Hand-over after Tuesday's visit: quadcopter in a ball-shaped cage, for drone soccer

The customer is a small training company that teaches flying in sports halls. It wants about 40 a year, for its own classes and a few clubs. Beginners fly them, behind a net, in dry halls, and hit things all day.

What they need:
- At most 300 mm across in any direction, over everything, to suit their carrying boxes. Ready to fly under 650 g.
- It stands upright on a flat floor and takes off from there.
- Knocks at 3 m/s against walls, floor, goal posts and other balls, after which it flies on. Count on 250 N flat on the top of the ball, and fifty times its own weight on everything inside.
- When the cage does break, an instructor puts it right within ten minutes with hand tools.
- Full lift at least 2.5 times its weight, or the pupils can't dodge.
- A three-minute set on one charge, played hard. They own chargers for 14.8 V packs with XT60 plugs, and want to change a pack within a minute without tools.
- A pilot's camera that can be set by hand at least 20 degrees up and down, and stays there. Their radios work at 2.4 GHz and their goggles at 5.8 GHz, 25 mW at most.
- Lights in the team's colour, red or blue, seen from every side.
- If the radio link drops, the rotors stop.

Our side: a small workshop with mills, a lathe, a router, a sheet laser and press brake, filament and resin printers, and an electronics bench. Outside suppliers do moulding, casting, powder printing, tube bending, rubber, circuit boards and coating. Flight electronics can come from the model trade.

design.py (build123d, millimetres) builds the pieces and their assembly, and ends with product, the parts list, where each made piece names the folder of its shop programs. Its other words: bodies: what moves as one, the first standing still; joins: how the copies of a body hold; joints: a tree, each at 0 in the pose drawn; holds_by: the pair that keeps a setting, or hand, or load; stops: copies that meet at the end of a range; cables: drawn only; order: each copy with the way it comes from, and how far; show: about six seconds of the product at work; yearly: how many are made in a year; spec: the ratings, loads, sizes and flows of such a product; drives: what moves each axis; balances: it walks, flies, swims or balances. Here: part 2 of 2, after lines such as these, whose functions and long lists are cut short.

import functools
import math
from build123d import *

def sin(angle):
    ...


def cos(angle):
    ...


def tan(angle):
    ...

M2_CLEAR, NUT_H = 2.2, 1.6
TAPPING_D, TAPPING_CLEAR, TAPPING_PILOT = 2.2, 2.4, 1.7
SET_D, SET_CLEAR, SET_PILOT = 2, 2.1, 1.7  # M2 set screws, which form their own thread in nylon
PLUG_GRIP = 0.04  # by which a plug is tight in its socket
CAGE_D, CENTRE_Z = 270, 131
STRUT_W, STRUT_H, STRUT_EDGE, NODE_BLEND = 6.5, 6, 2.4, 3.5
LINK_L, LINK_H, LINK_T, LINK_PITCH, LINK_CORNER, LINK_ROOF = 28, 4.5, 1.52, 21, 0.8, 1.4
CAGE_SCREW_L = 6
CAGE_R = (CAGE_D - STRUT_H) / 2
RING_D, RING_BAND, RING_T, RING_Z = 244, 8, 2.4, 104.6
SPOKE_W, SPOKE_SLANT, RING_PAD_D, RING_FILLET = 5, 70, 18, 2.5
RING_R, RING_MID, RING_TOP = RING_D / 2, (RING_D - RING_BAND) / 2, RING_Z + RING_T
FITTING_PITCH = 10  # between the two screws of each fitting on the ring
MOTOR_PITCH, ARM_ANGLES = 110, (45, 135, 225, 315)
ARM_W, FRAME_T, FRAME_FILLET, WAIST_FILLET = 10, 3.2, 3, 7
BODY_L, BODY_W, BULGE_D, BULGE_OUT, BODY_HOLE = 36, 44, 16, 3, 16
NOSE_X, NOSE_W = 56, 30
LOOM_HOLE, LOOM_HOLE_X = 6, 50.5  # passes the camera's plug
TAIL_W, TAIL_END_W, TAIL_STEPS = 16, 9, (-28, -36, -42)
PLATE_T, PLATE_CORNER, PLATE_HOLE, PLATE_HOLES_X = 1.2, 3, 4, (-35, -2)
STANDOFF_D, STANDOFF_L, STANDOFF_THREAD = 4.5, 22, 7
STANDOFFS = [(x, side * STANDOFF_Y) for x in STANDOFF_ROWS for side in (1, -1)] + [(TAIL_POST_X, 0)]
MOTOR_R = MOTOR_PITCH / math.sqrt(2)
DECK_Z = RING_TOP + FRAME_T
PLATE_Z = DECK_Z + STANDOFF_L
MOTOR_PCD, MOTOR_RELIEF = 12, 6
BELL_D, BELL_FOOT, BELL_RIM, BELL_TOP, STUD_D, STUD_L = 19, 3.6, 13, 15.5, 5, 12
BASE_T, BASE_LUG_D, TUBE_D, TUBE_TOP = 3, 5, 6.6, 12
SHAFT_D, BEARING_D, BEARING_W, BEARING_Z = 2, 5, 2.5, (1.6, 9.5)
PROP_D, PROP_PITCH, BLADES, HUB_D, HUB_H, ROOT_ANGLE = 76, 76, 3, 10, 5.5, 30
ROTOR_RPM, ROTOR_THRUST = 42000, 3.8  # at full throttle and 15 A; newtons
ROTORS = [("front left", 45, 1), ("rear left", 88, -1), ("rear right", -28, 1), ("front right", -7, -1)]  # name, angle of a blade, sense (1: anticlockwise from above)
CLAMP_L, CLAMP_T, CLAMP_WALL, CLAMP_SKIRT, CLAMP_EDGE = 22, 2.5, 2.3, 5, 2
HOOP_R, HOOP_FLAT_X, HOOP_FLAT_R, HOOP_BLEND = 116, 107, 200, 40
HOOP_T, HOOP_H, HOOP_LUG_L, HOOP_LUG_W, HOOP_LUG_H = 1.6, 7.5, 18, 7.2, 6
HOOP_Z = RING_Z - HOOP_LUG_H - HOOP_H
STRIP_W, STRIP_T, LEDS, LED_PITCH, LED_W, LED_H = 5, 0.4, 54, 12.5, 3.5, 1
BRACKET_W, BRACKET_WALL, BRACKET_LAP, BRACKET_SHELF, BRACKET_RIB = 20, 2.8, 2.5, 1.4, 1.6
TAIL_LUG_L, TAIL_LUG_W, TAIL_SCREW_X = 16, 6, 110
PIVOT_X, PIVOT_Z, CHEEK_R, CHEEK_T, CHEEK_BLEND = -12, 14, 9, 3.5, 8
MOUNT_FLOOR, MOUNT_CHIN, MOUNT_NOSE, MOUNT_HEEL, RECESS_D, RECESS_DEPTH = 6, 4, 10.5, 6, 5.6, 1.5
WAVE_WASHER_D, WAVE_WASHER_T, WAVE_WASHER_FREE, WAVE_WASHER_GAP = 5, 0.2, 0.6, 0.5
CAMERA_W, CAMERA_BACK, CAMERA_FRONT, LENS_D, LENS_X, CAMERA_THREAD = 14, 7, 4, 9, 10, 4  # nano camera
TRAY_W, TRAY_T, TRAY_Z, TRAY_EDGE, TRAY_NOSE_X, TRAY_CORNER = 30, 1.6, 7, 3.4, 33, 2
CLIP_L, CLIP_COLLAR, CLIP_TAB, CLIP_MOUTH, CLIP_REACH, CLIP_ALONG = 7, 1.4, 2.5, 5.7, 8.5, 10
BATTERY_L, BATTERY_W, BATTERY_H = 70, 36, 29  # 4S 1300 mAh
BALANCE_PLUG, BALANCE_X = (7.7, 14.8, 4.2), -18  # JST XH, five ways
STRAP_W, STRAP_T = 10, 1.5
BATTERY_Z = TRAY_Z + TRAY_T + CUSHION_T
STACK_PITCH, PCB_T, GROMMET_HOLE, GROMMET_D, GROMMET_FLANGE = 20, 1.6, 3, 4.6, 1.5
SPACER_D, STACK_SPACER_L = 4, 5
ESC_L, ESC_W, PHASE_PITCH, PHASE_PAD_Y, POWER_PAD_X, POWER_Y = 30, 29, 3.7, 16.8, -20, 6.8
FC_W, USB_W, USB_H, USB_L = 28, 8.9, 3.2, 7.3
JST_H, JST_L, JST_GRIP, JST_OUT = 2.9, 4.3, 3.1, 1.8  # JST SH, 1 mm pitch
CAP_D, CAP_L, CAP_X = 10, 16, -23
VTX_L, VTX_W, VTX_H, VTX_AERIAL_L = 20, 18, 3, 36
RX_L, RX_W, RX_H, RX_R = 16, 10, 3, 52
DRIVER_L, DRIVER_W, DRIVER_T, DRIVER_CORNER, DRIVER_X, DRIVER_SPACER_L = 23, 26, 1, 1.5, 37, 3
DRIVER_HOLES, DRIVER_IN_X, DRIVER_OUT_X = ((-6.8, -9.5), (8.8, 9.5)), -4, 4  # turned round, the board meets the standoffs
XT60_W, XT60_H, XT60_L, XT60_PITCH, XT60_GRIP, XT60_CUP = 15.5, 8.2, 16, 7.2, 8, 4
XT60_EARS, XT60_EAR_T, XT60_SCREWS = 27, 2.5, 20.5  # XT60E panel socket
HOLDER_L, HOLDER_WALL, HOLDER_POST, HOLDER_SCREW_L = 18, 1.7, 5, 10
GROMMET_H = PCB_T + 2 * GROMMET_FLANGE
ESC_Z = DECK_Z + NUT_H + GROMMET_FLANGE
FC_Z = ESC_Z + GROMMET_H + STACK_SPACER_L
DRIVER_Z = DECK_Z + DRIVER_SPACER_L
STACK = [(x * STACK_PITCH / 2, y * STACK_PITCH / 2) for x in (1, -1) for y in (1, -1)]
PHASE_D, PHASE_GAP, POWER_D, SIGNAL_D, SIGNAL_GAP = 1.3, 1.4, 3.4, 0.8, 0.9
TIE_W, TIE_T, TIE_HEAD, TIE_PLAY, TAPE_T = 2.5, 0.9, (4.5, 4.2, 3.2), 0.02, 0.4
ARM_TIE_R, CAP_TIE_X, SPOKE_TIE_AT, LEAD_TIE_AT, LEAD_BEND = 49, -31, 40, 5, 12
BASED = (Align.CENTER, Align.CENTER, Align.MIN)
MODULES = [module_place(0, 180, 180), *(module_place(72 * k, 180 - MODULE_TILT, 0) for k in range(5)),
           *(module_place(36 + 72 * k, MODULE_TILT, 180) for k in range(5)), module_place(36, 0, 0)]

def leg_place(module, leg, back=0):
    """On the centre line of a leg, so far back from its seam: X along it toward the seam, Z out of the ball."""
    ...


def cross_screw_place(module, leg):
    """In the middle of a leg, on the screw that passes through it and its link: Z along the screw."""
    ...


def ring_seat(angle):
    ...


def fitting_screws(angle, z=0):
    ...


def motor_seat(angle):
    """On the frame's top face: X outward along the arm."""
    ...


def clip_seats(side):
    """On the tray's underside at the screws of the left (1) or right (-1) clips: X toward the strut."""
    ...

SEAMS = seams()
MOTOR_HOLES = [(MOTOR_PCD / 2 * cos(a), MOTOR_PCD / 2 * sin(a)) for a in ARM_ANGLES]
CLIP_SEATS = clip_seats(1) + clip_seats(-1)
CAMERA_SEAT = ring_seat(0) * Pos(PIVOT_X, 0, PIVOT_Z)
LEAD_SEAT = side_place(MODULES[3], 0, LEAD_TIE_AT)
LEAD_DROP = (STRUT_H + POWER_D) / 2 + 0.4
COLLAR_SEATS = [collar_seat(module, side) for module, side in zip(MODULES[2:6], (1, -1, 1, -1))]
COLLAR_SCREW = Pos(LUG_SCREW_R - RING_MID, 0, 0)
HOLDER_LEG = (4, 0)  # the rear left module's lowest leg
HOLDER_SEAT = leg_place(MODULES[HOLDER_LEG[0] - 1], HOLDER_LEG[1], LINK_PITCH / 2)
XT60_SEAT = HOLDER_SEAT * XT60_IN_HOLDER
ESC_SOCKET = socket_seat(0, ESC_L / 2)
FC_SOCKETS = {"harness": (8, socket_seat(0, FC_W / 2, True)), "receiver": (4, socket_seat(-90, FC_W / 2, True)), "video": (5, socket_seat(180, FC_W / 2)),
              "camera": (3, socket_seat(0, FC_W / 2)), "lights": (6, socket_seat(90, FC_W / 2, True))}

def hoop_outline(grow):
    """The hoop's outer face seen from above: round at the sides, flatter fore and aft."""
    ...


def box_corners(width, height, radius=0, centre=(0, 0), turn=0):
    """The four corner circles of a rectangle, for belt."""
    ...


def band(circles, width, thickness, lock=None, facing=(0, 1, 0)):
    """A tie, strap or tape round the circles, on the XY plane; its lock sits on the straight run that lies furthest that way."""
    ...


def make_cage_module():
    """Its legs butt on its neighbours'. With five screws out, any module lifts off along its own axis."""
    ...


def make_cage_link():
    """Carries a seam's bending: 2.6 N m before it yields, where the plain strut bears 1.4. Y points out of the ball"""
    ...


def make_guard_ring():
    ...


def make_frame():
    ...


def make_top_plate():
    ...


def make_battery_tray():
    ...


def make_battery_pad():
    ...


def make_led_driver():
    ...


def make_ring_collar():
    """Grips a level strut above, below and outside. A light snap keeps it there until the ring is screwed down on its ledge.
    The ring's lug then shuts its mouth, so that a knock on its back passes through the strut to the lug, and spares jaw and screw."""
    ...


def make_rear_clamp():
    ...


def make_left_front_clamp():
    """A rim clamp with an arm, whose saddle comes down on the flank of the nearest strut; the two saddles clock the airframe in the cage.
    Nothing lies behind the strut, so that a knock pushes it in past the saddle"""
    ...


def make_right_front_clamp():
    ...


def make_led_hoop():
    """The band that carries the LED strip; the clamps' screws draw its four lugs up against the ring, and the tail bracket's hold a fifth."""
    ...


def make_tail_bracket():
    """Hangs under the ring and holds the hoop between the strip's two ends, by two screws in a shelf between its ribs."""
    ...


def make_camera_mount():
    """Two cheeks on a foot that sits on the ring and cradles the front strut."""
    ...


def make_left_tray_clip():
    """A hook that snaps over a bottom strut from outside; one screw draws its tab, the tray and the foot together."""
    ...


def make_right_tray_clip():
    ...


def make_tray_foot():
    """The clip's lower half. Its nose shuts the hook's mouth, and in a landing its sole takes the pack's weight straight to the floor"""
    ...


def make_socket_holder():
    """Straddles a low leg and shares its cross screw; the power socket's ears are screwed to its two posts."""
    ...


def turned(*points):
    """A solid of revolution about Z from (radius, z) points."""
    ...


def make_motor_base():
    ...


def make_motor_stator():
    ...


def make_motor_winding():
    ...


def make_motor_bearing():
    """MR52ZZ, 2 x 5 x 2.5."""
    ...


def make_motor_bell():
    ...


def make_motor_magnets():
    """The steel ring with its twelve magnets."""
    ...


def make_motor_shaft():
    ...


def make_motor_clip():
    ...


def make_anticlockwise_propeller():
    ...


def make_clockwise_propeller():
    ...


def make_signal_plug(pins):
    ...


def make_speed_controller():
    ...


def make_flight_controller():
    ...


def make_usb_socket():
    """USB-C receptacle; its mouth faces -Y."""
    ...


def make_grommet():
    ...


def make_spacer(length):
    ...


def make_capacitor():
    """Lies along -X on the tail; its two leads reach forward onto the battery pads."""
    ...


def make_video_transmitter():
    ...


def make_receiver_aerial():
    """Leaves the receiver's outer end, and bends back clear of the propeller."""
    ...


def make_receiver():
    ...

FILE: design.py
def make_camera():
    """The origin lies on the axis of its two M2 side holes; it looks along X."""
    with BuildPart() as camera:
        with Locations((-CAMERA_BACK, 0, 0)):
            Box(CAMERA_BACK + CAMERA_FRONT, CAMERA_W, CAMERA_W, align=(Align.MIN, Align.CENTER, Align.CENTER))
        fillet(camera.edges().filter_by(Axis.X), 1.2)
        with Locations(Rot(0, 90, 0)):
            add(turned((0, 0), (LENS_D / 2 - 1, 0), (LENS_D / 2 - 1, LENS_X - 3), (LENS_D / 2, LENS_X - 3), (LENS_D / 2, LENS_X), (LENS_D / 2 - 1, LENS_X),
                       (LENS_D / 2 - 2, LENS_X - 0.8), (0, LENS_X - 0.3)))
        with Locations(*[Pos(0, side * CAMERA_W / 2, 0) * Rot(-90 * side, 0, 0) for side in (1, -1)]):
            Hole(1, CAMERA_THREAD)
    return camera.part


def make_led_strip():
    """Runs round the hoop from one side of the tail bracket to the other."""
    path = hoop_outline(STRIP_T / 2).wire()
    nose = path.param_at_point((HOOP_FLAT_X + STRIP_T / 2, 0, 0))

    def spot(distance):
        at = (nose + distance / path.length) % 1
        point, way = path @ at, path % at
        out = way.cross(Vector(0, 0, 1))
        return Plane(point, x_dir=way, z_dir=out * math.copysign(1, out.dot(point)))

    with BuildPart() as strip:
        extrude(hoop_outline(STRIP_T), STRIP_W / 2, both=True)
        with Locations(*[spot((k - (LEDS - 1) / 2) * LED_PITCH) for k in range(LEDS)]):
            Box(LED_W, LED_W, LED_H, align=BASED)
        with Locations(*[spot((k - LEDS / 2 + 1) * LED_PITCH) for k in range(0, LEDS - 1, 2)]):
            Box(1.6, 3.2, 0.7, align=BASED)
        extrude(hoop_outline(0), STRIP_W, both=True, mode=Mode.SUBTRACT)
        with Locations((-HOOP_FLAT_X, 0, 0)):
            Box(BRACKET_W, BRACKET_W + 2, 2 * STRIP_W, mode=Mode.SUBTRACT)
    return strip.part


def xt60_section(grow):
    """The XT60's outline, keyed by two cut corners."""
    with BuildSketch(Plane.YZ) as section:
        Rectangle(XT60_W + 2 * grow, XT60_H + 2 * grow)
        chamfer(section.vertices().group_by(Axis.X)[0], 2.4 + 0.6 * grow)
    return section.sketch


def make_power_socket():
    """The aircraft's half of the XT60 pair, with two ears for a panel; its mouth faces X."""
    with BuildPart() as socket:
        extrude(xt60_section(0), XT60_L / 2, both=True)
        with BuildSketch(Plane.YZ.offset(XT60_L / 2)):
            RectangleRounded(XT60_EARS, XT60_H, 3)
            with GridLocations(XT60_SCREWS, 0, 2, 1):
                Circle(TAPPING_CLEAR / 2, mode=Mode.SUBTRACT)
        extrude(amount=-XT60_EAR_T)
        with Locations((XT60_L / 2 - XT60_GRIP, 0, 0)):
            add(extrude(xt60_section(-0.9), XT60_GRIP, mode=Mode.PRIVATE), mode=Mode.SUBTRACT)
        with GridLocations(0, XT60_PITCH, 1, 2):
            Cylinder(1.75, XT60_L / 2 - 1, rotation=(0, 90, 0), align=BASED)
            Cylinder(2.2, XT60_L / 2 + XT60_CUP, rotation=(0, -90, 0), align=BASED)  # solder cups, one with their heat-shrink sleeves
    return socket.part


def make_battery_plug():
    """The origin lies on the socket's mouth."""
    with BuildPart() as plug:
        extrude(xt60_section(0), XT60_GRIP)
        extrude(xt60_section(-0.9), -XT60_GRIP)
        with GridLocations(0, XT60_PITCH, 1, 2):
            Cylinder(1.75 - PLUG_GRIP / 2, XT60_GRIP, rotation=(0, -90, 0), align=BASED, mode=Mode.SUBTRACT)
    return plug.part


def make_balance_plug():
    length, width, height = BALANCE_PLUG
    with BuildPart() as plug:
        Box(length, width, height, align=BASED)
        with Locations((length / 2, 0, height / 2)):
            with GridLocations(0, 2.5, 1, 5):
                Box(length, 1, 1, mode=Mode.SUBTRACT)
    return plug.part


def make_battery():
    with BuildPart() as pack:
        Box(BATTERY_L, BATTERY_W, BATTERY_H, align=BASED)
        fillet(pack.edges(), 2.5)
    return pack.part


# ---------------------------------------------------------------- ties, tape and strap (bought)

def arm_bundle():
    """An arm and its three wires, seen along the arm from the frame's top face."""
    return box_corners(ARM_W, FRAME_T, centre=(0, -FRAME_T / 2)) + [(k * PHASE_GAP, PHASE_D / 2 + 0.1, PHASE_D / 2 + 0.1) for k in (1, -1)]


def make_arm_tie():
    return band(arm_bundle(), TIE_W, TIE_T, TIE_HEAD, (0, -1, 0))


def make_loom_tie():
    """The rear left arm's tie, which also holds the strip's lead underneath."""
    wires = [(k * SIGNAL_GAP, -FRAME_T - SIGNAL_GAP / 2, SIGNAL_GAP / 2 + 0.1) for k in (1, -1)]
    return band(arm_bundle() + wires, TIE_W, TIE_T, TIE_HEAD, (0, -1, 0))


def make_spoke_tie():
    wires = [(k * SIGNAL_GAP, -SIGNAL_GAP / 2, SIGNAL_GAP / 2 + 0.1) for k in (1, -1)]
    return band(box_corners(SPOKE_W, RING_T, centre=(0, RING_T / 2)) + wires, TIE_W, TIE_T, TIE_HEAD)


def make_tail_tie():
    wire_z = ESC_Z + PCB_T + POWER_D / 2 - DECK_Z
    return band(box_corners(TAIL_W, FRAME_T, centre=(0, -FRAME_T / 2)) + [(0, CAP_D / 2, CAP_D / 2)] + [(k * POWER_Y, wire_z, POWER_D / 2 + 0.1) for k in (1, -1)],
                TIE_W, TIE_T, TIE_HEAD, (0, -1, 0))


def make_lead_tie():
    wires = [(k * (POWER_D / 2 + 0.1), -LEAD_DROP, POWER_D / 2 + 0.15) for k in (1, -1)]
    return band(box_corners(STRUT_W, STRUT_H, STRUT_EDGE) + wires, TIE_W, TIE_T, TIE_HEAD, (0, -1, 0))


def make_receiver_tape():
    return band(arm_bundle() + box_corners(RX_W, RX_H, 1, (0, -FRAME_T - RX_H / 2)), RX_L + 2, TAPE_T)


def make_battery_strap():
    pack = box_corners(BATTERY_W, BATTERY_H, 2.5, (0, BATTERY_Z - TRAY_Z + BATTERY_H / 2))
    return band(box_corners(TRAY_W, TRAY_T, centre=(0, TRAY_T / 2)) + pack, STRAP_W, STRAP_T, (8, STRAP_W + 4, 3))


# ---------------------------------------------------------------- fasteners (bought)

def make_cap_screw(length):
    """ISO 4762 M2."""
    with BuildPart() as screw:
        add(turned((0, -length), (0.75, -length), (1, 0.25 - length), (1, 0), (1.9, 0), (1.9, 1.8), (1.7, 2), (0, 2)))
        with BuildSketch(Plane.XY.offset(2)):
            RegularPolygon(0.75, 6, major_radius=False)
        extrude(amount=-1.1, mode=Mode.SUBTRACT)
    return screw.part


def make_pan_screw(d, length, head_d, head_h, point):
    """ISO 7045 or a tapping screw, with a cross recess."""
    with BuildPart() as screw:
        add(turned((0, -length), (max(0.2, d / 2 - point), -length), (d / 2, point - length), (d / 2, 0), (head_d / 2, 0), (head_d / 2, head_h), (0, head_h)))
        fillet(screw.edges().filter_by(GeomType.CIRCLE).sort_by(Axis.Z)[-1], 0.55 * head_h)
        with BuildSketch(Plane.XY.offset(head_h)):
            Rectangle(2, 0.5)
            Rectangle(0.5, 2)
        extrude(amount=-0.9, mode=Mode.SUBTRACT)
    return screw.part


def make_nut(d, flats, height, collar):
    """ISO 4032, or ISO 10511 with the collar that holds its nylon ring."""
    corner = flats / math.sqrt(3)
    with BuildPart() as nut:
        with BuildSketch():
            RegularPolygon(flats / 2, 6, major_radius=False)
        extrude(amount=height)
        add(turned((0, 0), (flats / 2 - 0.05, 0), (corner + 0.05, flats / 16), (corner + 0.05, height - flats / 16), (flats / 2 - 0.05, height), (0, height)), mode=Mode.INTERSECT)
        if collar:
            with Locations((0, 0, height)):
                Cone(0.47 * flats, 0.4 * flats, collar, align=BASED)
        Hole(d / 2)
    return nut.part


def make_wave_washer():
    """A light spring of one wave, drawn at its free height; the origin lies on its crown."""
    rim, rise = WAVE_WASHER_D / 2, WAVE_WASHER_FREE - WAVE_WASHER_T
    radius = (rim ** 2 + rise ** 2) / (2 * rise)
    with BuildPart() as washer:
        with BuildSketch(Plane.XZ):
            with Locations((0, -radius - WAVE_WASHER_T)):
                Circle(radius + WAVE_WASHER_T)
                Circle(radius, mode=Mode.SUBTRACT)
        extrude(amount=WAVE_WASHER_D, both=True)
        Cylinder(rim, 2 * WAVE_WASHER_FREE + 1, mode=Mode.INTERSECT)
        Hole(M2_CLEAR / 2)
    return washer.part


def make_standoff():
    with BuildPart() as standoff:
        Cylinder(STANDOFF_D / 2, STANDOFF_L, align=BASED)
        chamfer(standoff.edges().filter_by(GeomType.CIRCLE), 0.3)
        with Locations((0, 0, 0), (0, 0, STANDOFF_L)):
            Hole(1, STANDOFF_THREAD)
    return standoff.part


def make_set_screw(length):
    """M2 with a hexagon socket and a flat point; the origin lies in its middle."""
    rim, end = SET_D / 2, length / 2
    with BuildPart() as screw:
        add(turned((0, -end), (rim - 0.5, -end), (rim, 0.5 - end), (rim, end - 0.2), (rim - 0.2, end), (0, end)))
        with BuildSketch(Plane.XY.offset(end)):
            RegularPolygon(0.45, 6, major_radius=False)
        extrude(amount=-1.7, mode=Mode.SUBTRACT)
    return screw.part


# ---------------------------------------------------------------- assembly

FLIP = Rot(180, 0, 0)
ACROSS_X = Rot(0, 0, 90) * Rot(90, 0, 0)  # stands a band up so that X runs through it
MOTOR_SEATS = [motor_seat(angle) for angle in ARM_ANGLES]
ROTOR_SEATS = [Pos(seat.position) * Rot(0, 0, blade) for seat, (_, blade, _) in zip(MOTOR_SEATS, ROTORS)]
ESC_SEAT, FC_SEAT = Pos(0, 0, ESC_Z), Pos(0, 0, FC_Z)
PLUG_SEATS = {"speed controller": ESC_SEAT * ESC_SOCKET, **{name: FC_SEAT * seat for name, (_, seat) in FC_SOCKETS.items()}}
PIVOT_SEATS = [CAMERA_SEAT * Rot(-90 * side, 0, 0) * Pos(0, 0, CAMERA_W / 2 + CHEEK_T - RECESS_DEPTH + WAVE_WASHER_GAP) for side in (1, -1)]
REAR_ARM = Rot(0, 0, ARM_ANGLES[1]) * Pos(0, 0, RING_TOP)  # on the frame's underside
REAR_PAD = motor_seat(ARM_ANGLES[1]) * Pos(0, 0, RING_Z - DECK_Z)  # on the ring's underside
REAR_SPOKE = REAR_PAD * Rot(0, 0, SPOKE_SLANT)
RX_SEAT = Rot(0, 0, ARM_ANGLES[3]) * Pos(RX_R, 0, RING_TOP)
CROSS_SCREWS = {(number, leg): cross_screw_place(module, leg) for number, module in enumerate(MODULES, 1) for leg in range(5)}
PLAIN_LEGS = [leg for leg in CROSS_SCREWS if leg != HOLDER_LEG]

if __name__ == "__main__":
    cage_module, cage_link, cage_screw = make_cage_module(), make_cage_link(), make_set_screw(CAGE_SCREW_L)
    standoff, grommet = make_standoff(), make_grommet()
    motor_base, motor_stator, motor_winding, motor_bearing = make_motor_base(), make_motor_stator(), make_motor_winding(), make_motor_bearing()
    motor_bell, motor_magnets, motor_shaft, motor_clip = make_motor_bell(), make_motor_magnets(), make_motor_shaft(), make_motor_clip()
    clockwise, anticlockwise = make_clockwise_propeller(), make_anticlockwise_propeller()
    screw_8, screw_10, wave_washer = make_cap_screw(8), make_cap_screw(10), make_wave_washer()
    pan_6, pan_22 = (make_pan_screw(2, length, 4, 1.6, 0.25) for length in (6, 22))
    tapping_short, tapping_long = make_pan_screw(TAPPING_D, 7, 4.2, 1.8, 1.8), make_pan_screw(TAPPING_D, 9.5, 4.2, 1.8, 1.8)
    plain_nut, lock_nut, propeller_nut = make_nut(2, 4, NUT_H, 0), make_nut(2, 4, NUT_H, 0.6), make_nut(STUD_D, 8, 4.7, 1.5)
    stack_spacer, driver_spacer, arm_tie = make_spacer(STACK_SPACER_L), make_spacer(DRIVER_SPACER_L), make_arm_tie()
    plug_8, plug_6, plug_5, plug_4, plug_3 = (make_signal_plug(pins) for pins in (8, 6, 5, 4, 3))
    assembly = Compound(children=[
        *[place * cage_module for place in MODULES],  # Cage module
        *[leg_place(MODULES[number - 1], leg) * Rot(90, 0, 0) * Pos(0, 0, -LINK_T / 2) * cage_link for (number, leg), _ in SEAMS],  # Cage link
        *[CROSS_SCREWS[leg] * cage_screw for leg in PLAIN_LEGS],  # Cage screw
        Pos(0, 0, RING_Z) * make_guard_ring(),  # Guard ring-1
        *[seat * make_ring_collar() for seat in COLLAR_SEATS],  # Ring collar
        *[seat * COLLAR_SCREW * tapping_short for seat in COLLAR_SEATS],  # Collar screw
        Pos(0, 0, RING_TOP) * make_frame(),  # Frame-1
        *[seat * motor_base for seat in MOTOR_SEATS],  # Motor base
        *[seat * motor_stator for seat in MOTOR_SEATS],  # Motor stator
        *[seat * motor_winding for seat in MOTOR_SEATS],  # Motor winding
        *[seat * Pos(0, 0, z) * motor_bearing for z in BEARING_Z for seat in MOTOR_SEATS],  # Motor bearing
        *[seat * motor_bell for seat in ROTOR_SEATS],  # Motor bell
        *[seat * motor_magnets for seat in ROTOR_SEATS],  # Motor magnet ring
        *[seat * motor_shaft for seat in ROTOR_SEATS],  # Motor shaft
        *[seat * motor_clip for seat in ROTOR_SEATS],  # Motor clip
        *[seat * Pos(x, y, RING_Z - DECK_Z) * FLIP * screw_8 for seat in MOTOR_SEATS for x, y in MOTOR_HOLES],  # Motor screw
        *[seat * Pos(0, 0, BELL_TOP) * clockwise for seat in ROTOR_SEATS[1::2]],  # Clockwise propeller
        *[seat * Pos(0, 0, BELL_TOP) * anticlockwise for seat in ROTOR_SEATS[0::2]],  # Anticlockwise propeller
        *[seat * Pos(0, 0, BELL_TOP + HUB_H) * propeller_nut for seat in ROTOR_SEATS],  # Propeller nut
        *[Rot(0, 0, angle) * Pos(ARM_TIE_R, 0, DECK_Z) * ACROSS_X * arm_tie for angle in ARM_ANGLES[0::2]],  # Arm tie
        REAR_ARM * Pos(ARM_TIE_R, 0, FRAME_T) * ACROSS_X * make_loom_tie(),  # Loom tie-1
        *[Pos(x, y, RING_TOP) * FLIP * pan_22 for x, y in STACK],  # Stack screw
        *[Pos(x, y, DECK_Z) * plain_nut for x, y in STACK],  # Stud nut
        *[Pos(x, y, z - GROMMET_FLANGE) * grommet for z in (ESC_Z, FC_Z) for x, y in STACK],  # Grommet
        ESC_SEAT * make_speed_controller(),  # Speed controller-1
        *[Pos(x, y, DECK_Z + NUT_H + GROMMET_H) * stack_spacer for x, y in STACK],  # Stack spacer
        FC_SEAT * make_flight_controller(),  # Flight controller-1
        FC_SEAT * Pos(0, -FC_W / 2 - 1, PCB_T + USB_H / 2) * make_usb_socket(),  # USB socket-1
        *[Pos(x, y, FC_Z + PCB_T + GROMMET_FLANGE) * lock_nut for x, y in STACK],  # Stack nut
        *[PLUG_SEATS[name] * plug_8 for name in ("speed controller", "harness")],  # Eight-way plug
        PLUG_SEATS["lights"] * plug_6,  # Six-way plug-1
        PLUG_SEATS["video"] * plug_5,  # Five-way plug-1
        PLUG_SEATS["receiver"] * plug_4,  # Four-way plug-1
        PLUG_SEATS["camera"] * plug_3,  # Three-way plug-1
        Pos(CAP_X, 0, DECK_Z + CAP_D / 2) * make_capacitor(),  # Capacitor-1
        Pos(CAP_TIE_X, 0, DECK_Z) * ACROSS_X * make_tail_tie(),  # Tail tie-1
        RX_SEAT * make_receiver(),  # Receiver-1
        RX_SEAT * Pos(RX_L / 2, -RX_W / 4, -RX_H / 2) * make_receiver_aerial(),  # Receiver aerial-1
        RX_SEAT * Pos(0, 0, FRAME_T) * ACROSS_X * make_receiver_tape(),  # Receiver tape-1
        *[Pos(DRIVER_X + x, y, DECK_Z) * driver_spacer for x, y in DRIVER_HOLES],  # Driver spacer
        Pos(DRIVER_X, 0, DRIVER_Z) * make_led_driver(),  # LED driver-1
        *[Pos(DRIVER_X + x, y, DRIVER_Z + DRIVER_T) * screw_10 for x, y in DRIVER_HOLES],  # Driver screw
        *[Pos(DRIVER_X + x, y, RING_TOP) * FLIP * lock_nut for x, y in DRIVER_HOLES],  # Driver nut
        *[Pos(x, y, DECK_Z) * standoff for x, y in STANDOFFS],  # Standoff
        *[Pos(x, y, RING_TOP) * FLIP * screw_8 for x, y in STANDOFFS],  # Standoff screw
        Pos(0, 0, PLATE_Z) * make_top_plate(),  # Top plate-1
        Pos(0, 0, PLATE_Z) * make_video_transmitter(),  # Video transmitter-1
        *[Pos(x, y, PLATE_Z + PLATE_T) * pan_6 for x, y in STANDOFFS],  # Top plate screw
        ring_seat(0) * make_camera_mount(),  # Camera mount-1
        *[place * FLIP * tapping_short for place in fitting_screws(0, -RING_T)],  # Mount screw
        CAMERA_SEAT * make_camera(),  # Camera-1
        *[seat * wave_washer for seat in PIVOT_SEATS],  # Wave washer
        *[seat * pan_6 for seat in PIVOT_SEATS],  # Camera screw
        ring_seat(180) * make_tail_bracket(),  # Tail bracket-1
        *[place * tapping_short for place in fitting_screws(180)],  # Bracket screw
        Pos(0, 0, HOOP_Z) * make_led_hoop(),  # LED hoop-1
        *[Pos(-TAIL_SCREW_X, side * FITTING_PITCH / 2, RING_Z - BRACKET_SHELF) * tapping_long for side in (1, -1)],  # Hoop screw
        Pos(0, 0, HOOP_Z + HOOP_H / 2) * make_led_strip(),  # LED strip-1
        REAR_SPOKE * Pos(SPOKE_TIE_AT, 0, 0) * ACROSS_X * make_spoke_tie(),  # Spoke tie-1
        ring_seat(ARM_ANGLES[0]) * make_left_front_clamp(),  # Left front clamp-1
        ring_seat(ARM_ANGLES[3]) * make_right_front_clamp(),  # Right front clamp-1
        *[ring_seat(angle) * make_rear_clamp() for angle in ARM_ANGLES[1:3]],  # Rear clamp
        *[place * tapping_long for angle in ARM_ANGLES for place in fitting_screws(angle, CLAMP_T)],  # Clamp screw
        Pos(0, 0, TRAY_Z) * make_battery_tray(),  # Battery tray-1
        *[seat * make_left_tray_clip() for seat in clip_seats(1)],  # Left tray clip
        *[seat * make_right_tray_clip() for seat in clip_seats(-1)],  # Right tray clip
        *[seat * Pos(0, 0, TRAY_T + CLIP_TAB) * tapping_long for seat in CLIP_SEATS],  # Tray screw
        *[seat * make_tray_foot() for seat in CLIP_SEATS],  # Tray foot
        Pos(0, 0, TRAY_Z + TRAY_T) * make_battery_pad(),  # Battery pad-1
        Pos(0, 0, BATTERY_Z) * make_battery(),  # Battery-1
        Pos(BALANCE_X, 0, BATTERY_Z + BATTERY_H) * make_balance_plug(),  # Balance plug-1
        Pos(0, 0, TRAY_Z) * ACROSS_X * make_battery_strap(),  # Battery strap-1
        HOLDER_SEAT * make_socket_holder(),  # Socket holder-1
        CROSS_SCREWS[HOLDER_LEG] * make_set_screw(HOLDER_SCREW_L),  # Holder screw-1
        XT60_SEAT * make_power_socket(),  # Power socket-1
        *[XT60_SEAT * Pos(XT60_L / 2, side * XT60_SCREWS / 2) * Rot(0, 90, 0) * tapping_short for side in (1, -1)],  # Socket screw
        XT60_SEAT * Pos(XT60_L / 2, 0, 0) * make_battery_plug(),  # Battery plug-1
        LEAD_SEAT * Rot(90, 0, 0) * make_lead_tie(),  # Lead tie-1
    ])


# ---------------------------------------------------------------- wiring

def cable(d, colour, *points, last_on="airframe"):
    """A cable laid from point to point, with a bend of a little over three diameters at each."""
    points = [Vector(point) for point in points]
    ways = [(b - a).normalized() for a, b in zip(points, points[1:])]
    through = [(points[0], ways[0])]
    for point, before, after in zip(points[1:], ways, ways[1:]):
        lead = 3.1 * d * tan(before.get_angle(after) / 2)
        through += [(point - before * lead, before), (point + after * lead, after)]
    through.append((points[-1], ways[-1]))
    bodies = ["airframe"] * (len(through) - 1) + [last_on]
    return {"d": d, "finish": colour + " rubber", "through": [[body, list(point), list(way)] for body, (point, way) in zip(bodies, through)]}


def spot(place, x=0, y=0, z=0):
    return (place * Pos(x, y, z)).position


def phase_wire(angle, k):
    """From the winding along the top of the arm to the k-th pad from the speed controller's middle."""
    fore, side = math.copysign(1, cos(angle)), math.copysign(1, sin(angle))
    arm, across = Rot(0, 0, angle) * Pos(0, 0, DECK_Z + PHASE_D / 2 + 0.1), fore * side * (1 - k) * PHASE_GAP
    pad_x, pad_z = fore * (k + 0.5) * PHASE_PITCH, ESC_Z + PCB_T + PHASE_D / 2
    return cable(PHASE_D, "black", spot(arm, MOTOR_R - MOTOR_PCD / 2, across), spot(arm, 37, across),
                 (pad_x + fore * 4, side * (PHASE_PAD_Y + 5.5 - 1.7 * k), pad_z), (pad_x, side * (PHASE_PAD_Y - 1.5), pad_z))


def power_wire(side, colour):
    """From a battery pad over the tail, down to the tie on a low strut, and on to the socket."""
    z, across = ESC_Z + PCB_T + POWER_D / 2, -side * (POWER_D / 2 + 0.1)
    return cable(POWER_D, colour, (POWER_PAD_X + 2, side * POWER_Y, z), (-47, side * POWER_Y, z), (-54, side * (POWER_Y + 1), 98),
                 spot(LEAD_SEAT, across, LEAD_BEND + 3, -LEAD_DROP), spot(LEAD_SEAT, across, -LEAD_BEND, -LEAD_DROP),
                 spot(XT60_SEAT, -XT60_L / 2 - XT60_CUP - SLACK, -side * XT60_PITCH / 2), spot(XT60_SEAT, 1 - XT60_L / 2 - XT60_CUP, -side * XT60_PITCH / 2))


def battery_wire(side, colour):
    """From the plug in a loop behind the pack, which leaves the plug room to come out."""
    y, entry, z = -side * XT60_PITCH / 2, (side - 2) * XT60_PITCH / 2, BATTERY_Z + BATTERY_H / 3
    return cable(POWER_D, colour, spot(XT60_SEAT, XT60_L / 2 + XT60_GRIP - 1, y), spot(XT60_SEAT, XT60_L / 2 + XT60_GRIP + SLACK + side * 2, y),
                 (-BATTERY_L / 2 - 2 * SLACK - 2 + side * 3, entry, z), (-BATTERY_L / 2, entry, z))


def loom(count, across, colour, *points, gap=SIGNAL_GAP, last_on="airframe"):
    """Signal wires side by side; across is the way in which they lie at their start."""
    points, side = [Vector(point) for point in points], Vector(across)
    ways = [(b - a).normalized() for a, b in zip(points, points[1:])]
    shifts = [side]
    for before, after in zip(ways, ways[1:]):
        mitre = (before + after).normalized()
        shifts.append(side - before * (side.dot(mitre) / before.dot(mitre)))
        side -= mitre * (2 * side.dot(mitre))
    shifts.append(side)
    return [cable(SIGNAL_D, colour, *[point + shift * ((k - (count - 1) / 2) * gap) for point, shift in zip(points, shifts)], last_on=last_on) for k in range(count)]


def from_plug(name, straight):
    return spot(PLUG_SEATS[name], JST_OUT), spot(PLUG_SEATS[name], JST_OUT + straight)


ALONG_X, ALONG_Y = (1, 0, 0), (0, 1, 0)
SLACK = 8  # straight run out of a plug
DRIVER_PLUG_Z, VTX_Z, BALANCE_Z = DRIVER_Z + DRIVER_T + 2, PLATE_Z - 1, BATTERY_Z + BATTERY_H + BALANCE_PLUG[2] / 2
DRIVER_IN, DRIVER_OUT, DRIVER_OUT_Z, UNDER = DRIVER_X + DRIVER_IN_X, DRIVER_X + DRIVER_OUT_X, DRIVER_Z + DRIVER_T + 1, -SIGNAL_GAP / 2

# Rails
#   14.8 V, 60 A peak: 4S 1300 mAh 95C pack (123 A) -> XT60 -> two 14 AWG wires -> speed controller, with 470 uF across its pads
#     A hover takes 13.9 A, so that 80% of the pack lasts 4.5 minutes, or 3.1 in hard play
#     As on other multirotors, no fuse or cut-off can drop the ball: the speed controller limits the current, and at 3.5 V a cell
#     the flight controller flashes the strip and warns the pilot by radio and in the video
#   14.8 V, 1 A: speed controller -> eight-wire harness (also four throttles, current and telemetry) -> flight controller
#   5 V, 2 A: the flight controller's regulator -> receiver (four-way plug), camera (three-way), video transmitter (four wires, five-way)
#   5 V, 0.7 A in red or blue and 2 A in white: LED driver with its 1 A fuse, fed with 14.8 V and data from the flight controller (three wires, six-way) -> strip (three 26 AWG wires)
# Each motor (15 A peak) hangs on its own 35 A channel by three 22 AWG wires; it has no brake or encoder, and is timed by its back EMF.
# The inertial sensor sits on the flight controller. The rotors start only from the transmitter's arming switch, with the throttle closed.
# That switch, loss of signal, or five seconds at closed throttle stops all four; the XT60 isolates.
# The LED driver's input takes a four-way JST GH plug (1 A) and its output a three-way Pico-Lock (2.5 A); these count as part of the cables
CABLES = [
    *[phase_wire(angle, k) for angle in ARM_ANGLES for k in range(3)],
    power_wire(1, "dark grey"), power_wire(-1, "black"), battery_wire(1, "dark grey"), battery_wire(-1, "black"),
    *loom(5, ALONG_Y, "black", (-BATTERY_L / 2, 0, BALANCE_Z - SLACK), (-BATTERY_L / 2 - SLACK / 2, 0, BALANCE_Z - SLACK), (-BATTERY_L / 2 - SLACK / 2, 0, BALANCE_Z),
          (BALANCE_X - BALANCE_PLUG[0] / 2, 0, BALANCE_Z), gap=2.5),
    *loom(8, ALONG_Y, "light grey", *from_plug("speed controller", 3), *reversed(from_plug("harness", 3 + (ESC_L - FC_W) / 2))),
    *loom(4, ALONG_X, "light grey", *from_plug("receiver", SLACK), spot(RX_SEAT, -RX_L / 2 - SLACK, -ARM_W - 1, SLACK), spot(RX_SEAT, -RX_L / 2 - SLACK, -ARM_W - 1, -RX_H - 1),
          spot(RX_SEAT, -RX_L / 2 - SLACK, 0, -RX_H), spot(RX_SEAT, -RX_L / 2, 0, -RX_H / 2)),
    *loom(3, ALONG_Y, "black", *from_plug("camera", SLACK), (LOOM_HOLE_X, 0, DECK_Z + SLACK + 2), (LOOM_HOLE_X, 0, RING_Z - 2), (NOSE_X + 24, 0, RING_Z - 1),
          spot(CAMERA_SEAT, -CAMERA_BACK - SLACK), spot(CAMERA_SEAT, -CAMERA_BACK), last_on="camera"),
    *loom(4, ALONG_Y, "light grey", *from_plug("video", SLACK / 2), (-FC_W / 2 - JST_OUT - SLACK / 2, 0, VTX_Z), (-VTX_L / 2, 0, VTX_Z)),
    *loom(3, ALONG_X, "light grey", *from_plug("lights", SLACK), (DRIVER_IN, DRIVER_W / 2 + SLACK, DRIVER_PLUG_Z), (DRIVER_IN, DRIVER_W / 2 - 0.7, DRIVER_PLUG_Z)),
    *loom(3, ALONG_X, "light grey", (DRIVER_OUT, 0.7 - DRIVER_W / 2, DRIVER_OUT_Z), (DRIVER_OUT, -DRIVER_W / 2 - SLACK, DRIVER_OUT_Z), (DRIVER_OUT, -DRIVER_W / 2 - SLACK, RING_TOP + UNDER),
          (DRIVER_OUT, 0, RING_TOP + UNDER), (-BODY_L / 2 - 2, 0, RING_TOP + UNDER), spot(REAR_ARM, ARM_TIE_R - 2 * SLACK, 0, UNDER), spot(REAR_ARM, ARM_TIE_R + SLACK / 2, 0, UNDER),
          spot(REAR_PAD, -MOTOR_PCD, 0, UNDER),
          spot(REAR_PAD, 0, 0, UNDER), spot(REAR_PAD, 0, RING_PAD_D / 2, UNDER), spot(REAR_SPOKE, RING_PAD_D, 0, UNDER), spot(REAR_SPOKE, SPOKE_TIE_AT + 3 * SLACK, 0, UNDER),
          (-HOOP_FLAT_X - 3, BRACKET_W, HOOP_Z + HOOP_H / 2), (-HOOP_FLAT_X - STRIP_T, BRACKET_W / 2 + 3, HOOP_Z + HOOP_H / 2)),
]


# ---------------------------------------------------------------- product

def copies(name, numbers):
    return [f"{name}-{n}" for n in (range(1, numbers + 1) if isinstance(numbers, int) else numbers)]


def put(names, way=(0, 0, 1), travel=30):
    return {"put": names, "from": list(way), "travel": travel}


def wound(names):
    return {"put": names, "in_place": "wound"}


def direction(place, x=0, y=0, z=0):
    return spot(place, x, y, z) - place.position


def tapped(start, end, d=2, pitch=0.4, male=False):
    return {"male": male, "d": d, "pitch": pitch, "from": list(start), "to": list(end)}


def cross_screw(leg):
    """Drives the screw of one leg; the socket holder goes on with its own."""
    way = direction(CROSS_SCREWS[leg], z=1)
    if leg == HOLDER_LEG:
        return [put(["Socket holder-1"], direction(HOLDER_SEAT, z=-1), 15), put(["Holder screw-1"], way, 15)]
    return [put([f"Cage screw-{PLAIN_LEGS.index(leg) + 1}"], way, 10)]


BUILT = (1, 4, 5, 3, 6, 2, 7, 8, 9, 10, 11, 12)  # the order in which the modules go on


def cage_steps(new):
    """Links are screwed into the legs that are there; the new module comes down on them along its own axis, and is screwed to them."""
    steps = []
    for number in new:
        ordered = {k: sorted(seam, key=lambda leg: BUILT.index(leg[0])) for k, seam in enumerate(SEAMS, 1)}
        closed = {k: legs for k, legs in ordered.items() if legs[1][0] == number}
        for k, (old, _) in closed.items():
            steps += [put([f"Cage link-{k}"], direction(leg_place(MODULES[old[0] - 1], old[1]), z=-1), 8), *cross_screw(old)]
        steps.append(put([f"Cage module-{number}"], direction(MODULES[number - 1], z=1), 40))
        steps += [step for _, own in closed.values() for step in cross_screw(own)]
    return steps


def collar_step(n):
    return put([f"Ring collar-{n}"], direction(COLLAR_SEATS[n - 1], x=1), 20)


def set_screw(length, grams):
    return bought(f"socket set screw M2 x {length}, flat point", "steel", "steel", grams, threads=[tapped((0, 0, length / 2), (0, 0, -length / 2), SET_D, -0.4, True)])


def made(folder, material, finish):
    return {"folder": folder, "material": material, "finish": finish}


def bought(name, finish, material, grams, **more):
    return {"bought": name, "finish": finish, "material": material, "grams": grams, **more}


DOWN = (0, 0, -1)
GREY, DARK, PALE, BLACK = "#666666 plastic", "#4c4c4c plastic", "#c4c4c0 plastic", "#1c1c1c plastic"
LAMINATE = "FR4"
MOTOR = "brushless outrunner motor 1507, 3600 rpm/V, 14.8 V 15 A"
FC = "flight controller 20 x 20, 14.8 V 1.5 W, with inertial sensor and 5 V regulator"
RECEIVER = "radio receiver 2.4 GHz with wire aerial, 5 V 0.3 W"
TIE = "cable tie 2.5 x 100"
STATOR_PARTS = ("Motor base", "Motor stator", "Motor winding", "Motor bearing")
ROTOR_PARTS = ("Motor bell", "Motor magnet ring", "Motor shaft", "Motor clip")
PROPELLERS = ["Anticlockwise propeller-1", "Clockwise propeller-1", "Anticlockwise propeller-2", "Clockwise propeller-2"]
CLAMPS = ["Left front clamp-1", "Rear clamp-1", "Rear clamp-2", "Right front clamp-1"]
TRAY_CLIPS = copies("Left tray clip", 2) + copies("Right tray clip", 2)
PLUGS = dict(zip(("speed controller", "harness", "receiver", "video", "camera", "lights"),
                 copies("Eight-way plug", 2) + [f"{ways}-way plug-1" for ways in ("Four", "Five", "Three", "Six")]))


# Down until the lens lies on the mount's foot, up until the camera's underside meets the foot's rear edge
TILT_DOWN = math.degrees(math.asin((PIVOT_Z - MOUNT_FLOOR) / math.hypot(LENS_X, LENS_D / 2)) - math.atan2(LENS_D / 2, LENS_X))
TILT_UP = math.degrees(math.acos(CAMERA_W / 2 / (PIVOT_Z - MOUNT_FLOOR)))
TILT_RANGE = [-round(TILT_DOWN, 1), round(TILT_UP, 1)]

product = {
    "name": "Caged ball quadcopter for drone soccer",
    "yearly": 40,
    "pieces": {
        "Cage module": made("cage_module", "PA12", GREY),
        "Cage link": made("cage_link", "aluminium 7075-T6", "aluminium"),
        "Guard ring": made("guard_ring", LAMINATE, PALE),
        "Frame": made("frame", LAMINATE, "#a8a8a4 plastic"),
        "Top plate": made("top_plate", LAMINATE, PALE),
        "Battery tray": made("battery_tray", LAMINATE, PALE),
        "Battery pad": made("battery_pad", "foam", "light grey rubber"),
        "LED driver": made("led_driver", "FR4", BLACK),
        "LED hoop": made("led_hoop", "PETG", PALE),
        "Ring collar": made("ring_collar", "PA12", GREY),
        "Left front clamp": made("left_front_clamp", "PA12", GREY),
        "Right front clamp": made("right_front_clamp", "PA12", GREY),
        "Rear clamp": made("rear_clamp", "PA12", GREY),
        "Tail bracket": made("tail_bracket", "PA12", GREY),
        "Camera mount": made("camera_mount", "PA12", DARK),
        "Left tray clip": made("left_tray_clip", "PA12", GREY),
        "Right tray clip": made("right_tray_clip", "PA12", GREY),
        "Tray foot": made("tray_foot", "PA12", GREY),
        "Socket holder": made("socket_holder", "PA12", GREY),
        "Motor base": bought(MOTOR, "black paint", "aluminium", 1.4, threads=[tapped((x, y, 0), (x, y, BASE_T)) for x, y in MOTOR_HOLES]),
        "Motor stator": bought(MOTOR, "steel", "steel", 4.4),
        "Motor winding": bought(MOTOR, "copper", "copper", 2),
        "Motor bearing": bought(MOTOR, "steel", "steel", 0.2),
        "Motor bell": bought(MOTOR, "black paint", "aluminium", 1.7, threads=[tapped((0, 0, BELL_TOP + STUD_L), (0, 0, BELL_TOP + 3), STUD_D, 0.8, True)]),
        "Motor magnet ring": bought(MOTOR, "black paint", "steel", 5.2),
        "Motor shaft": bought(MOTOR, "steel", "steel", 0.45),
        "Motor clip": bought(MOTOR, "steel", "steel", 0.03),
        "Clockwise propeller": bought("propeller 3030, three blades, clockwise", "#383838 plastic", "PC", 1.3),
        "Anticlockwise propeller": bought("propeller 3030, three blades, anticlockwise", "#383838 plastic", "PC", 1.3),
        "Speed controller": bought("four-in-one speed controller 20 x 20, 14.8 V, 4 x 35 A, with current limit", BLACK, "FR4", 7),
        "Flight controller": bought(FC, BLACK, "FR4", 4.5),
        "USB socket": bought(FC, "steel", "steel", 0.6),
        "Grommet": bought("silicone stack grommet M2", "dark grey rubber", "silicone", 0.07),
        "Stack spacer": bought("nylon spacer 2.2 x 4 x 5", BLACK, "PA6", 0.05),
        "Driver spacer": bought("nylon spacer 2.2 x 4 x 3", BLACK, "PA6", 0.03),
        "Eight-way plug": bought("JST SH plug, 8 ways", "white plastic", "PA6", 0.1),
        "Six-way plug": bought("JST SH plug, 6 ways", "white plastic", "PA6", 0.08),
        "Five-way plug": bought("JST SH plug, 5 ways", "white plastic", "PA6", 0.07),
        "Four-way plug": bought("JST SH plug, 4 ways", "white plastic", "PA6", 0.06),
        "Three-way plug": bought("JST SH plug, 3 ways", "white plastic", "PA6", 0.05),
        "Capacitor": bought("electrolytic capacitor 470 uF 35 V, low ESR", BLACK, "aluminium", 1.9),
        "Receiver": bought(RECEIVER, BLACK, "FR4", 1),
        "Receiver aerial": bought(RECEIVER, "black rubber", "copper", 0.1),
        "Video transmitter": bought("video transmitter 5.8 GHz 25 mW, 5 V 1 W, self-adhesive", BLACK, "FR4", 2),
        "Camera": bought("nano FPV camera 14 x 14, 5 V 0.5 W", BLACK, "ABS", 3.5,
                         threads=[tapped((0, side * CAMERA_W / 2, 0), (0, side * (CAMERA_W / 2 - CAMERA_THREAD), 0)) for side in (1, -1)]),
        "LED strip": bought("addressable LED strip 5 wide, 80 a metre, 5 V 10 W, self-adhesive", "#dcdcdc plastic", "PET", 5, flexible=True),
        "Battery": bought("lithium polymer battery 4S, 14.8 V 1300 mAh 95C", "#b4b4b4 plastic", "PVC", 142),
        "Balance plug": bought("JST XH plug, 5 ways", "white plastic", "PA6", 0.4),
        "Battery strap": bought("hook-and-loop strap 10 x 200 with buckle", "black fabric", "fabric", 2),
        "Power socket": bought("XT60E panel connector, male, 60 A", PALE, "PA6", 3.7),
        "Battery plug": bought("XT60 connector, female, 60 A", PALE, "PA6", 3.3),
        "Arm tie": bought(TIE, BLACK, "PA6", 0.1, flexible=True),
        "Loom tie": bought(TIE, BLACK, "PA6", 0.1, flexible=True),
        "Spoke tie": bought(TIE, GREY, "PA6", 0.1),
        "Tail tie": bought(TIE, BLACK, "PA6", 0.2, flexible=True),
        "Lead tie": bought(TIE, BLACK, "PA6", 0.2, flexible=True),
        "Receiver tape": bought("adhesive cloth harness tape 18 wide", "black fabric", "fabric", 0.2, flexible=True),
        "Standoff": bought("round standoff M2 x 22", "black paint", "aluminium", 0.8,
                           threads=[tapped((0, 0, 0), (0, 0, STANDOFF_THREAD)), tapped((0, 0, STANDOFF_L), (0, 0, STANDOFF_L - STANDOFF_THREAD))]),
        "Cage screw": set_screw(CAGE_SCREW_L, 0.1),
        "Holder screw": set_screw(HOLDER_SCREW_L, 0.17),
        "Propeller nut": {"bought": "ISO7040 M5", "finish": "black paint", "material": "aluminium"},
        # Every screw that ends in a motor or a standoff, and each stud nut, is set with medium thread locker
        **{name: {"bought": "ISO4762 M2x8", "finish": "blackened steel"} for name in ("Motor screw", "Standoff screw")},
        "Driver screw": {"bought": "ISO4762 M2x10", "finish": "blackened steel"},
        "Stack screw": {"bought": "ISO7045 M2x22", "finish": "blackened steel"},  # threaded up to the head, for the stud nut
        **{name: {"bought": "ISO7045 M2x6", "finish": "blackened steel"} for name in ("Top plate screw", "Camera screw")},  # the camera's have a nylon locking patch, since its case is ABS
        "Wave washer": bought("light wave spring washer 2.2 x 5 x 0.2, free height 0.6, 15 N at 0.5", "blackened steel", "spring steel", 0.02, flexible=True),
        **{name: {"bought": "TAPPING 2.2x7", "finish": "blackened steel"} for name in ("Mount screw", "Bracket screw", "Collar screw", "Socket screw")},
        **{name: {"bought": "TAPPING 2.2x9.5", "finish": "blackened steel"} for name in ("Clamp screw", "Hoop screw", "Tray screw")},
        "Stud nut": {"bought": "ISO4032 M2"},
        **{name: {"bought": "ISO10511 M2"} for name in ("Stack nut", "Driver nut")},
    },
    "bodies": {
        "airframe": ["Frame-1"],
        **{f"{name} rotor": [f"{part}-{n}" for part in (*ROTOR_PARTS, "Propeller nut")] + [PROPELLERS[n - 1]] for n, (name, _, _) in enumerate(ROTORS, 1)},
        "camera": ["Camera-1", *copies("Camera screw", 2), *copies("Wave washer", 2)],
    },
    "joins": [
        *[[f"Ring collar-{k}", f"Cage module-{k + 2}", "snap"] for k in range(1, 5)],
        *[[tie, "Frame-1", "tie"] for tie in (*copies("Arm tie", 2), "Loom tie-1", "Tail tie-1")],
        *[[clip, "Cage module-1", "snap"] for clip in TRAY_CLIPS],
        *[[plug, "Speed controller-1" if name == "speed controller" else "Flight controller-1", "press"] for name, plug in PLUGS.items()],
        ["Battery plug-1", "Power socket-1", "press"],
        ["Tail tie-1", "Capacitor-1", "tie"], ["Capacitor-1", "Speed controller-1", "solder"], ["Receiver aerial-1", "Receiver-1", "solder"],
        ["Receiver tape-1", "Frame-1", "glue"], ["Receiver tape-1", "Receiver-1", "glue"],
        ["Video transmitter-1", "Top plate-1", "glue"], ["LED strip-1", "LED hoop-1", "glue"], ["Battery pad-1", "Battery tray-1", "glue"],
        ["Battery strap-1", "Battery-1", "tie"], ["Battery strap-1", "Battery tray-1", "tie"],  # closed by hook and loop, and opened for each pack
        ["Spoke tie-1", "Guard ring-1", "tie"], ["Lead tie-1", "Cage module-4", "tie"],
    ],
    "joints": [
        *[{"name": f"{name} rotor", "type": "hinge", "on": "airframe", "moves": f"{name} rotor", "at": list(spot(seat, z=TUBE_TOP / 2)), "axis": [0, 0, sense]}
          for seat, (name, _, sense) in zip(MOTOR_SEATS, ROTORS)],
        {"name": "camera tilt", "type": "hinge", "on": "airframe", "moves": "camera", "at": list(CAMERA_SEAT.position), "axis": [0, -1, 0], "range": TILT_RANGE,
         "holds_by": ["Wave washer-1", "Camera mount-1"]},
    ],
    "stops": [{"joint": "camera tilt", "at": end, "between": ["Camera-1", "Camera mount-1"]} for end in TILT_RANGE],
    "drives": [{"joint": f"{name} rotor", "by": [f"Motor stator-{n}", f"Motor magnet ring-{n}"], "rated": 0.025, "peak": 0.04, "speed": 6 * ROTOR_RPM}
               for n, (name, _, _) in enumerate(ROTORS, 1)],
    "balances": True,
    "cables": CABLES,
    "order": [
        {"group": "airframe", "steps": [
            put(["Frame-1"]), *[step for n in range(1, 5) for step in (put([f"Stack screw-{n}"], DOWN), put([f"Stud nut-{n}"]))], put(["Guard ring-1"], DOWN),
            *[put([f"{part}-{n}" for part in STATOR_PARTS + ROTOR_PARTS] + [f"Motor bearing-{n + 4}"]) for n in range(1, 5)],
            put(copies("Motor screw", 16), DOWN),
            {"group": "lower board", "steps": [put(["Speed controller-1"]), put(copies("Grommet", 4), travel=10)]}, put(["@lower board"]),
            put(["Capacitor-1"]), wound(["Tail tie-1"]), put(copies("Stack spacer", 4)),
            {"group": "upper board", "steps": [put(["Flight controller-1", "USB socket-1"]), put(copies("Grommet", range(5, 9)), travel=10)]}, put(["@upper board"]),
            put(copies("Stack nut", 4)),
            *[put([plug], direction(PLUG_SEATS[name], x=1), JST_GRIP + 2) for name, plug in PLUGS.items()],
            put(copies("Driver spacer", 2)), put(["LED driver-1"]), put(copies("Driver screw", 2)), put(copies("Driver nut", 2), DOWN),
            put(["Receiver-1", "Receiver aerial-1"], DOWN), wound(["Receiver tape-1"]), wound(copies("Arm tie", 2)),
            put(copies("Standoff", 5)), put(copies("Standoff screw", 5), DOWN),
            {"group": "roof", "steps": [put(["Top plate-1"]), put(["Video transmitter-1"], DOWN)]}, put(["@roof"]), put(copies("Top plate screw", 5)),
            put(["Camera mount-1"]), put(copies("Mount screw", 2), DOWN), put(["Camera-1"]),
            *[put([f"{name}-{n}"], direction(seat, z=1), 10) for n, seat in enumerate(PIVOT_SEATS, 1) for name in ("Wave washer", "Camera screw")],
            put(["Tail bracket-1"], DOWN), put(copies("Bracket screw", 2)),
            {"group": "lights", "steps": [put(["LED hoop-1"]), wound(["LED strip-1"])]}, put(["@lights"], DOWN), put(copies("Hoop screw", 2)), wound(["Loom tie-1", "Spoke tie-1"]),
            *[put([clamp], direction(ring_seat(angle), x=1)) for clamp, angle in zip(CLAMPS, ARM_ANGLES)], put(copies("Clamp screw", 8)),
            put(PROPELLERS), put(copies("Propeller nut", 4)),
        ]},
        put(["Cage module-1"]),
        put(["Battery tray-1"]), *[put([clip], direction(seat, x=1), 14) for clip, seat in zip(TRAY_CLIPS, CLIP_SEATS)],
        *[put([f"Tray foot-{n}"], direction(seat, x=-1), 5) for n, seat in enumerate(CLIP_SEATS, 1)], put(copies("Tray screw", 4)), put(["Battery pad-1"]),
        *cage_steps(BUILT[1:5]), *[collar_step(n) for n in range(1, 5)],
        # The airframe comes down a little aft, so that its saddles pass the legs' swells, and is centred just above the collars
        {"put": ["@airframe"], "path": [[0, 0, 10], [-1, 0, 0], [0, 0, 140]]}, put(copies("Collar screw", 4)),
        put(["Power socket-1"], direction(XT60_SEAT, z=-1), 15), put(copies("Socket screw", 2), direction(XT60_SEAT, x=1), 10), wound(["Lead tie-1"]),
        *cage_steps(BUILT[5:]),
        *[{"put": [name], "path": [[0, 0, 5], [-CAGE_D / 2, 0, 0]]} for name in ("Battery-1", "Balance plug-1")], wound(["Battery strap-1"]),
        {"put": ["Battery plug-1"], "path": [list(direction(XT60_SEAT, x=XT60_GRIP + 1)), list(direction(XT60_SEAT, z=-40)), list(direction(MODULES[3], z=CAGE_R) * 0.8 + Vector(0, 0, 40))]},
    ],
    "show": [
        {"move": {"camera tilt": 20}, "seconds": 1},
        {"light": True, "seconds": 0.5},
        {"move": {f"{name} rotor": 720 for name, _, _ in ROTORS}, "seconds": 1.5},
        {"move": {f"{name} rotor": 5040 for name, _, _ in ROTORS}, "seconds": 3, "steady": True},
    ],
    "spec": {
        "size": [CAGE_D, CAGE_D, None], "volts": 14.8,
        "grams": 575,
        "loads": [{"on": "Cage module-12", "newtons": 250, "way": list(DOWN)},
                  {"on": "Frame-1", "newtons": 100, "way": list(DOWN)}, {"on": "Battery tray-1", "newtons": 70, "way": list(DOWN)},  # the core and the pack in that knock, at 50 times their weight
                  *[{"on": f"Motor base-{n}", "newtons": ROTOR_THRUST, "way": [0, 0, 1]} for n in range(1, 5)]],  # full thrust
    },
}
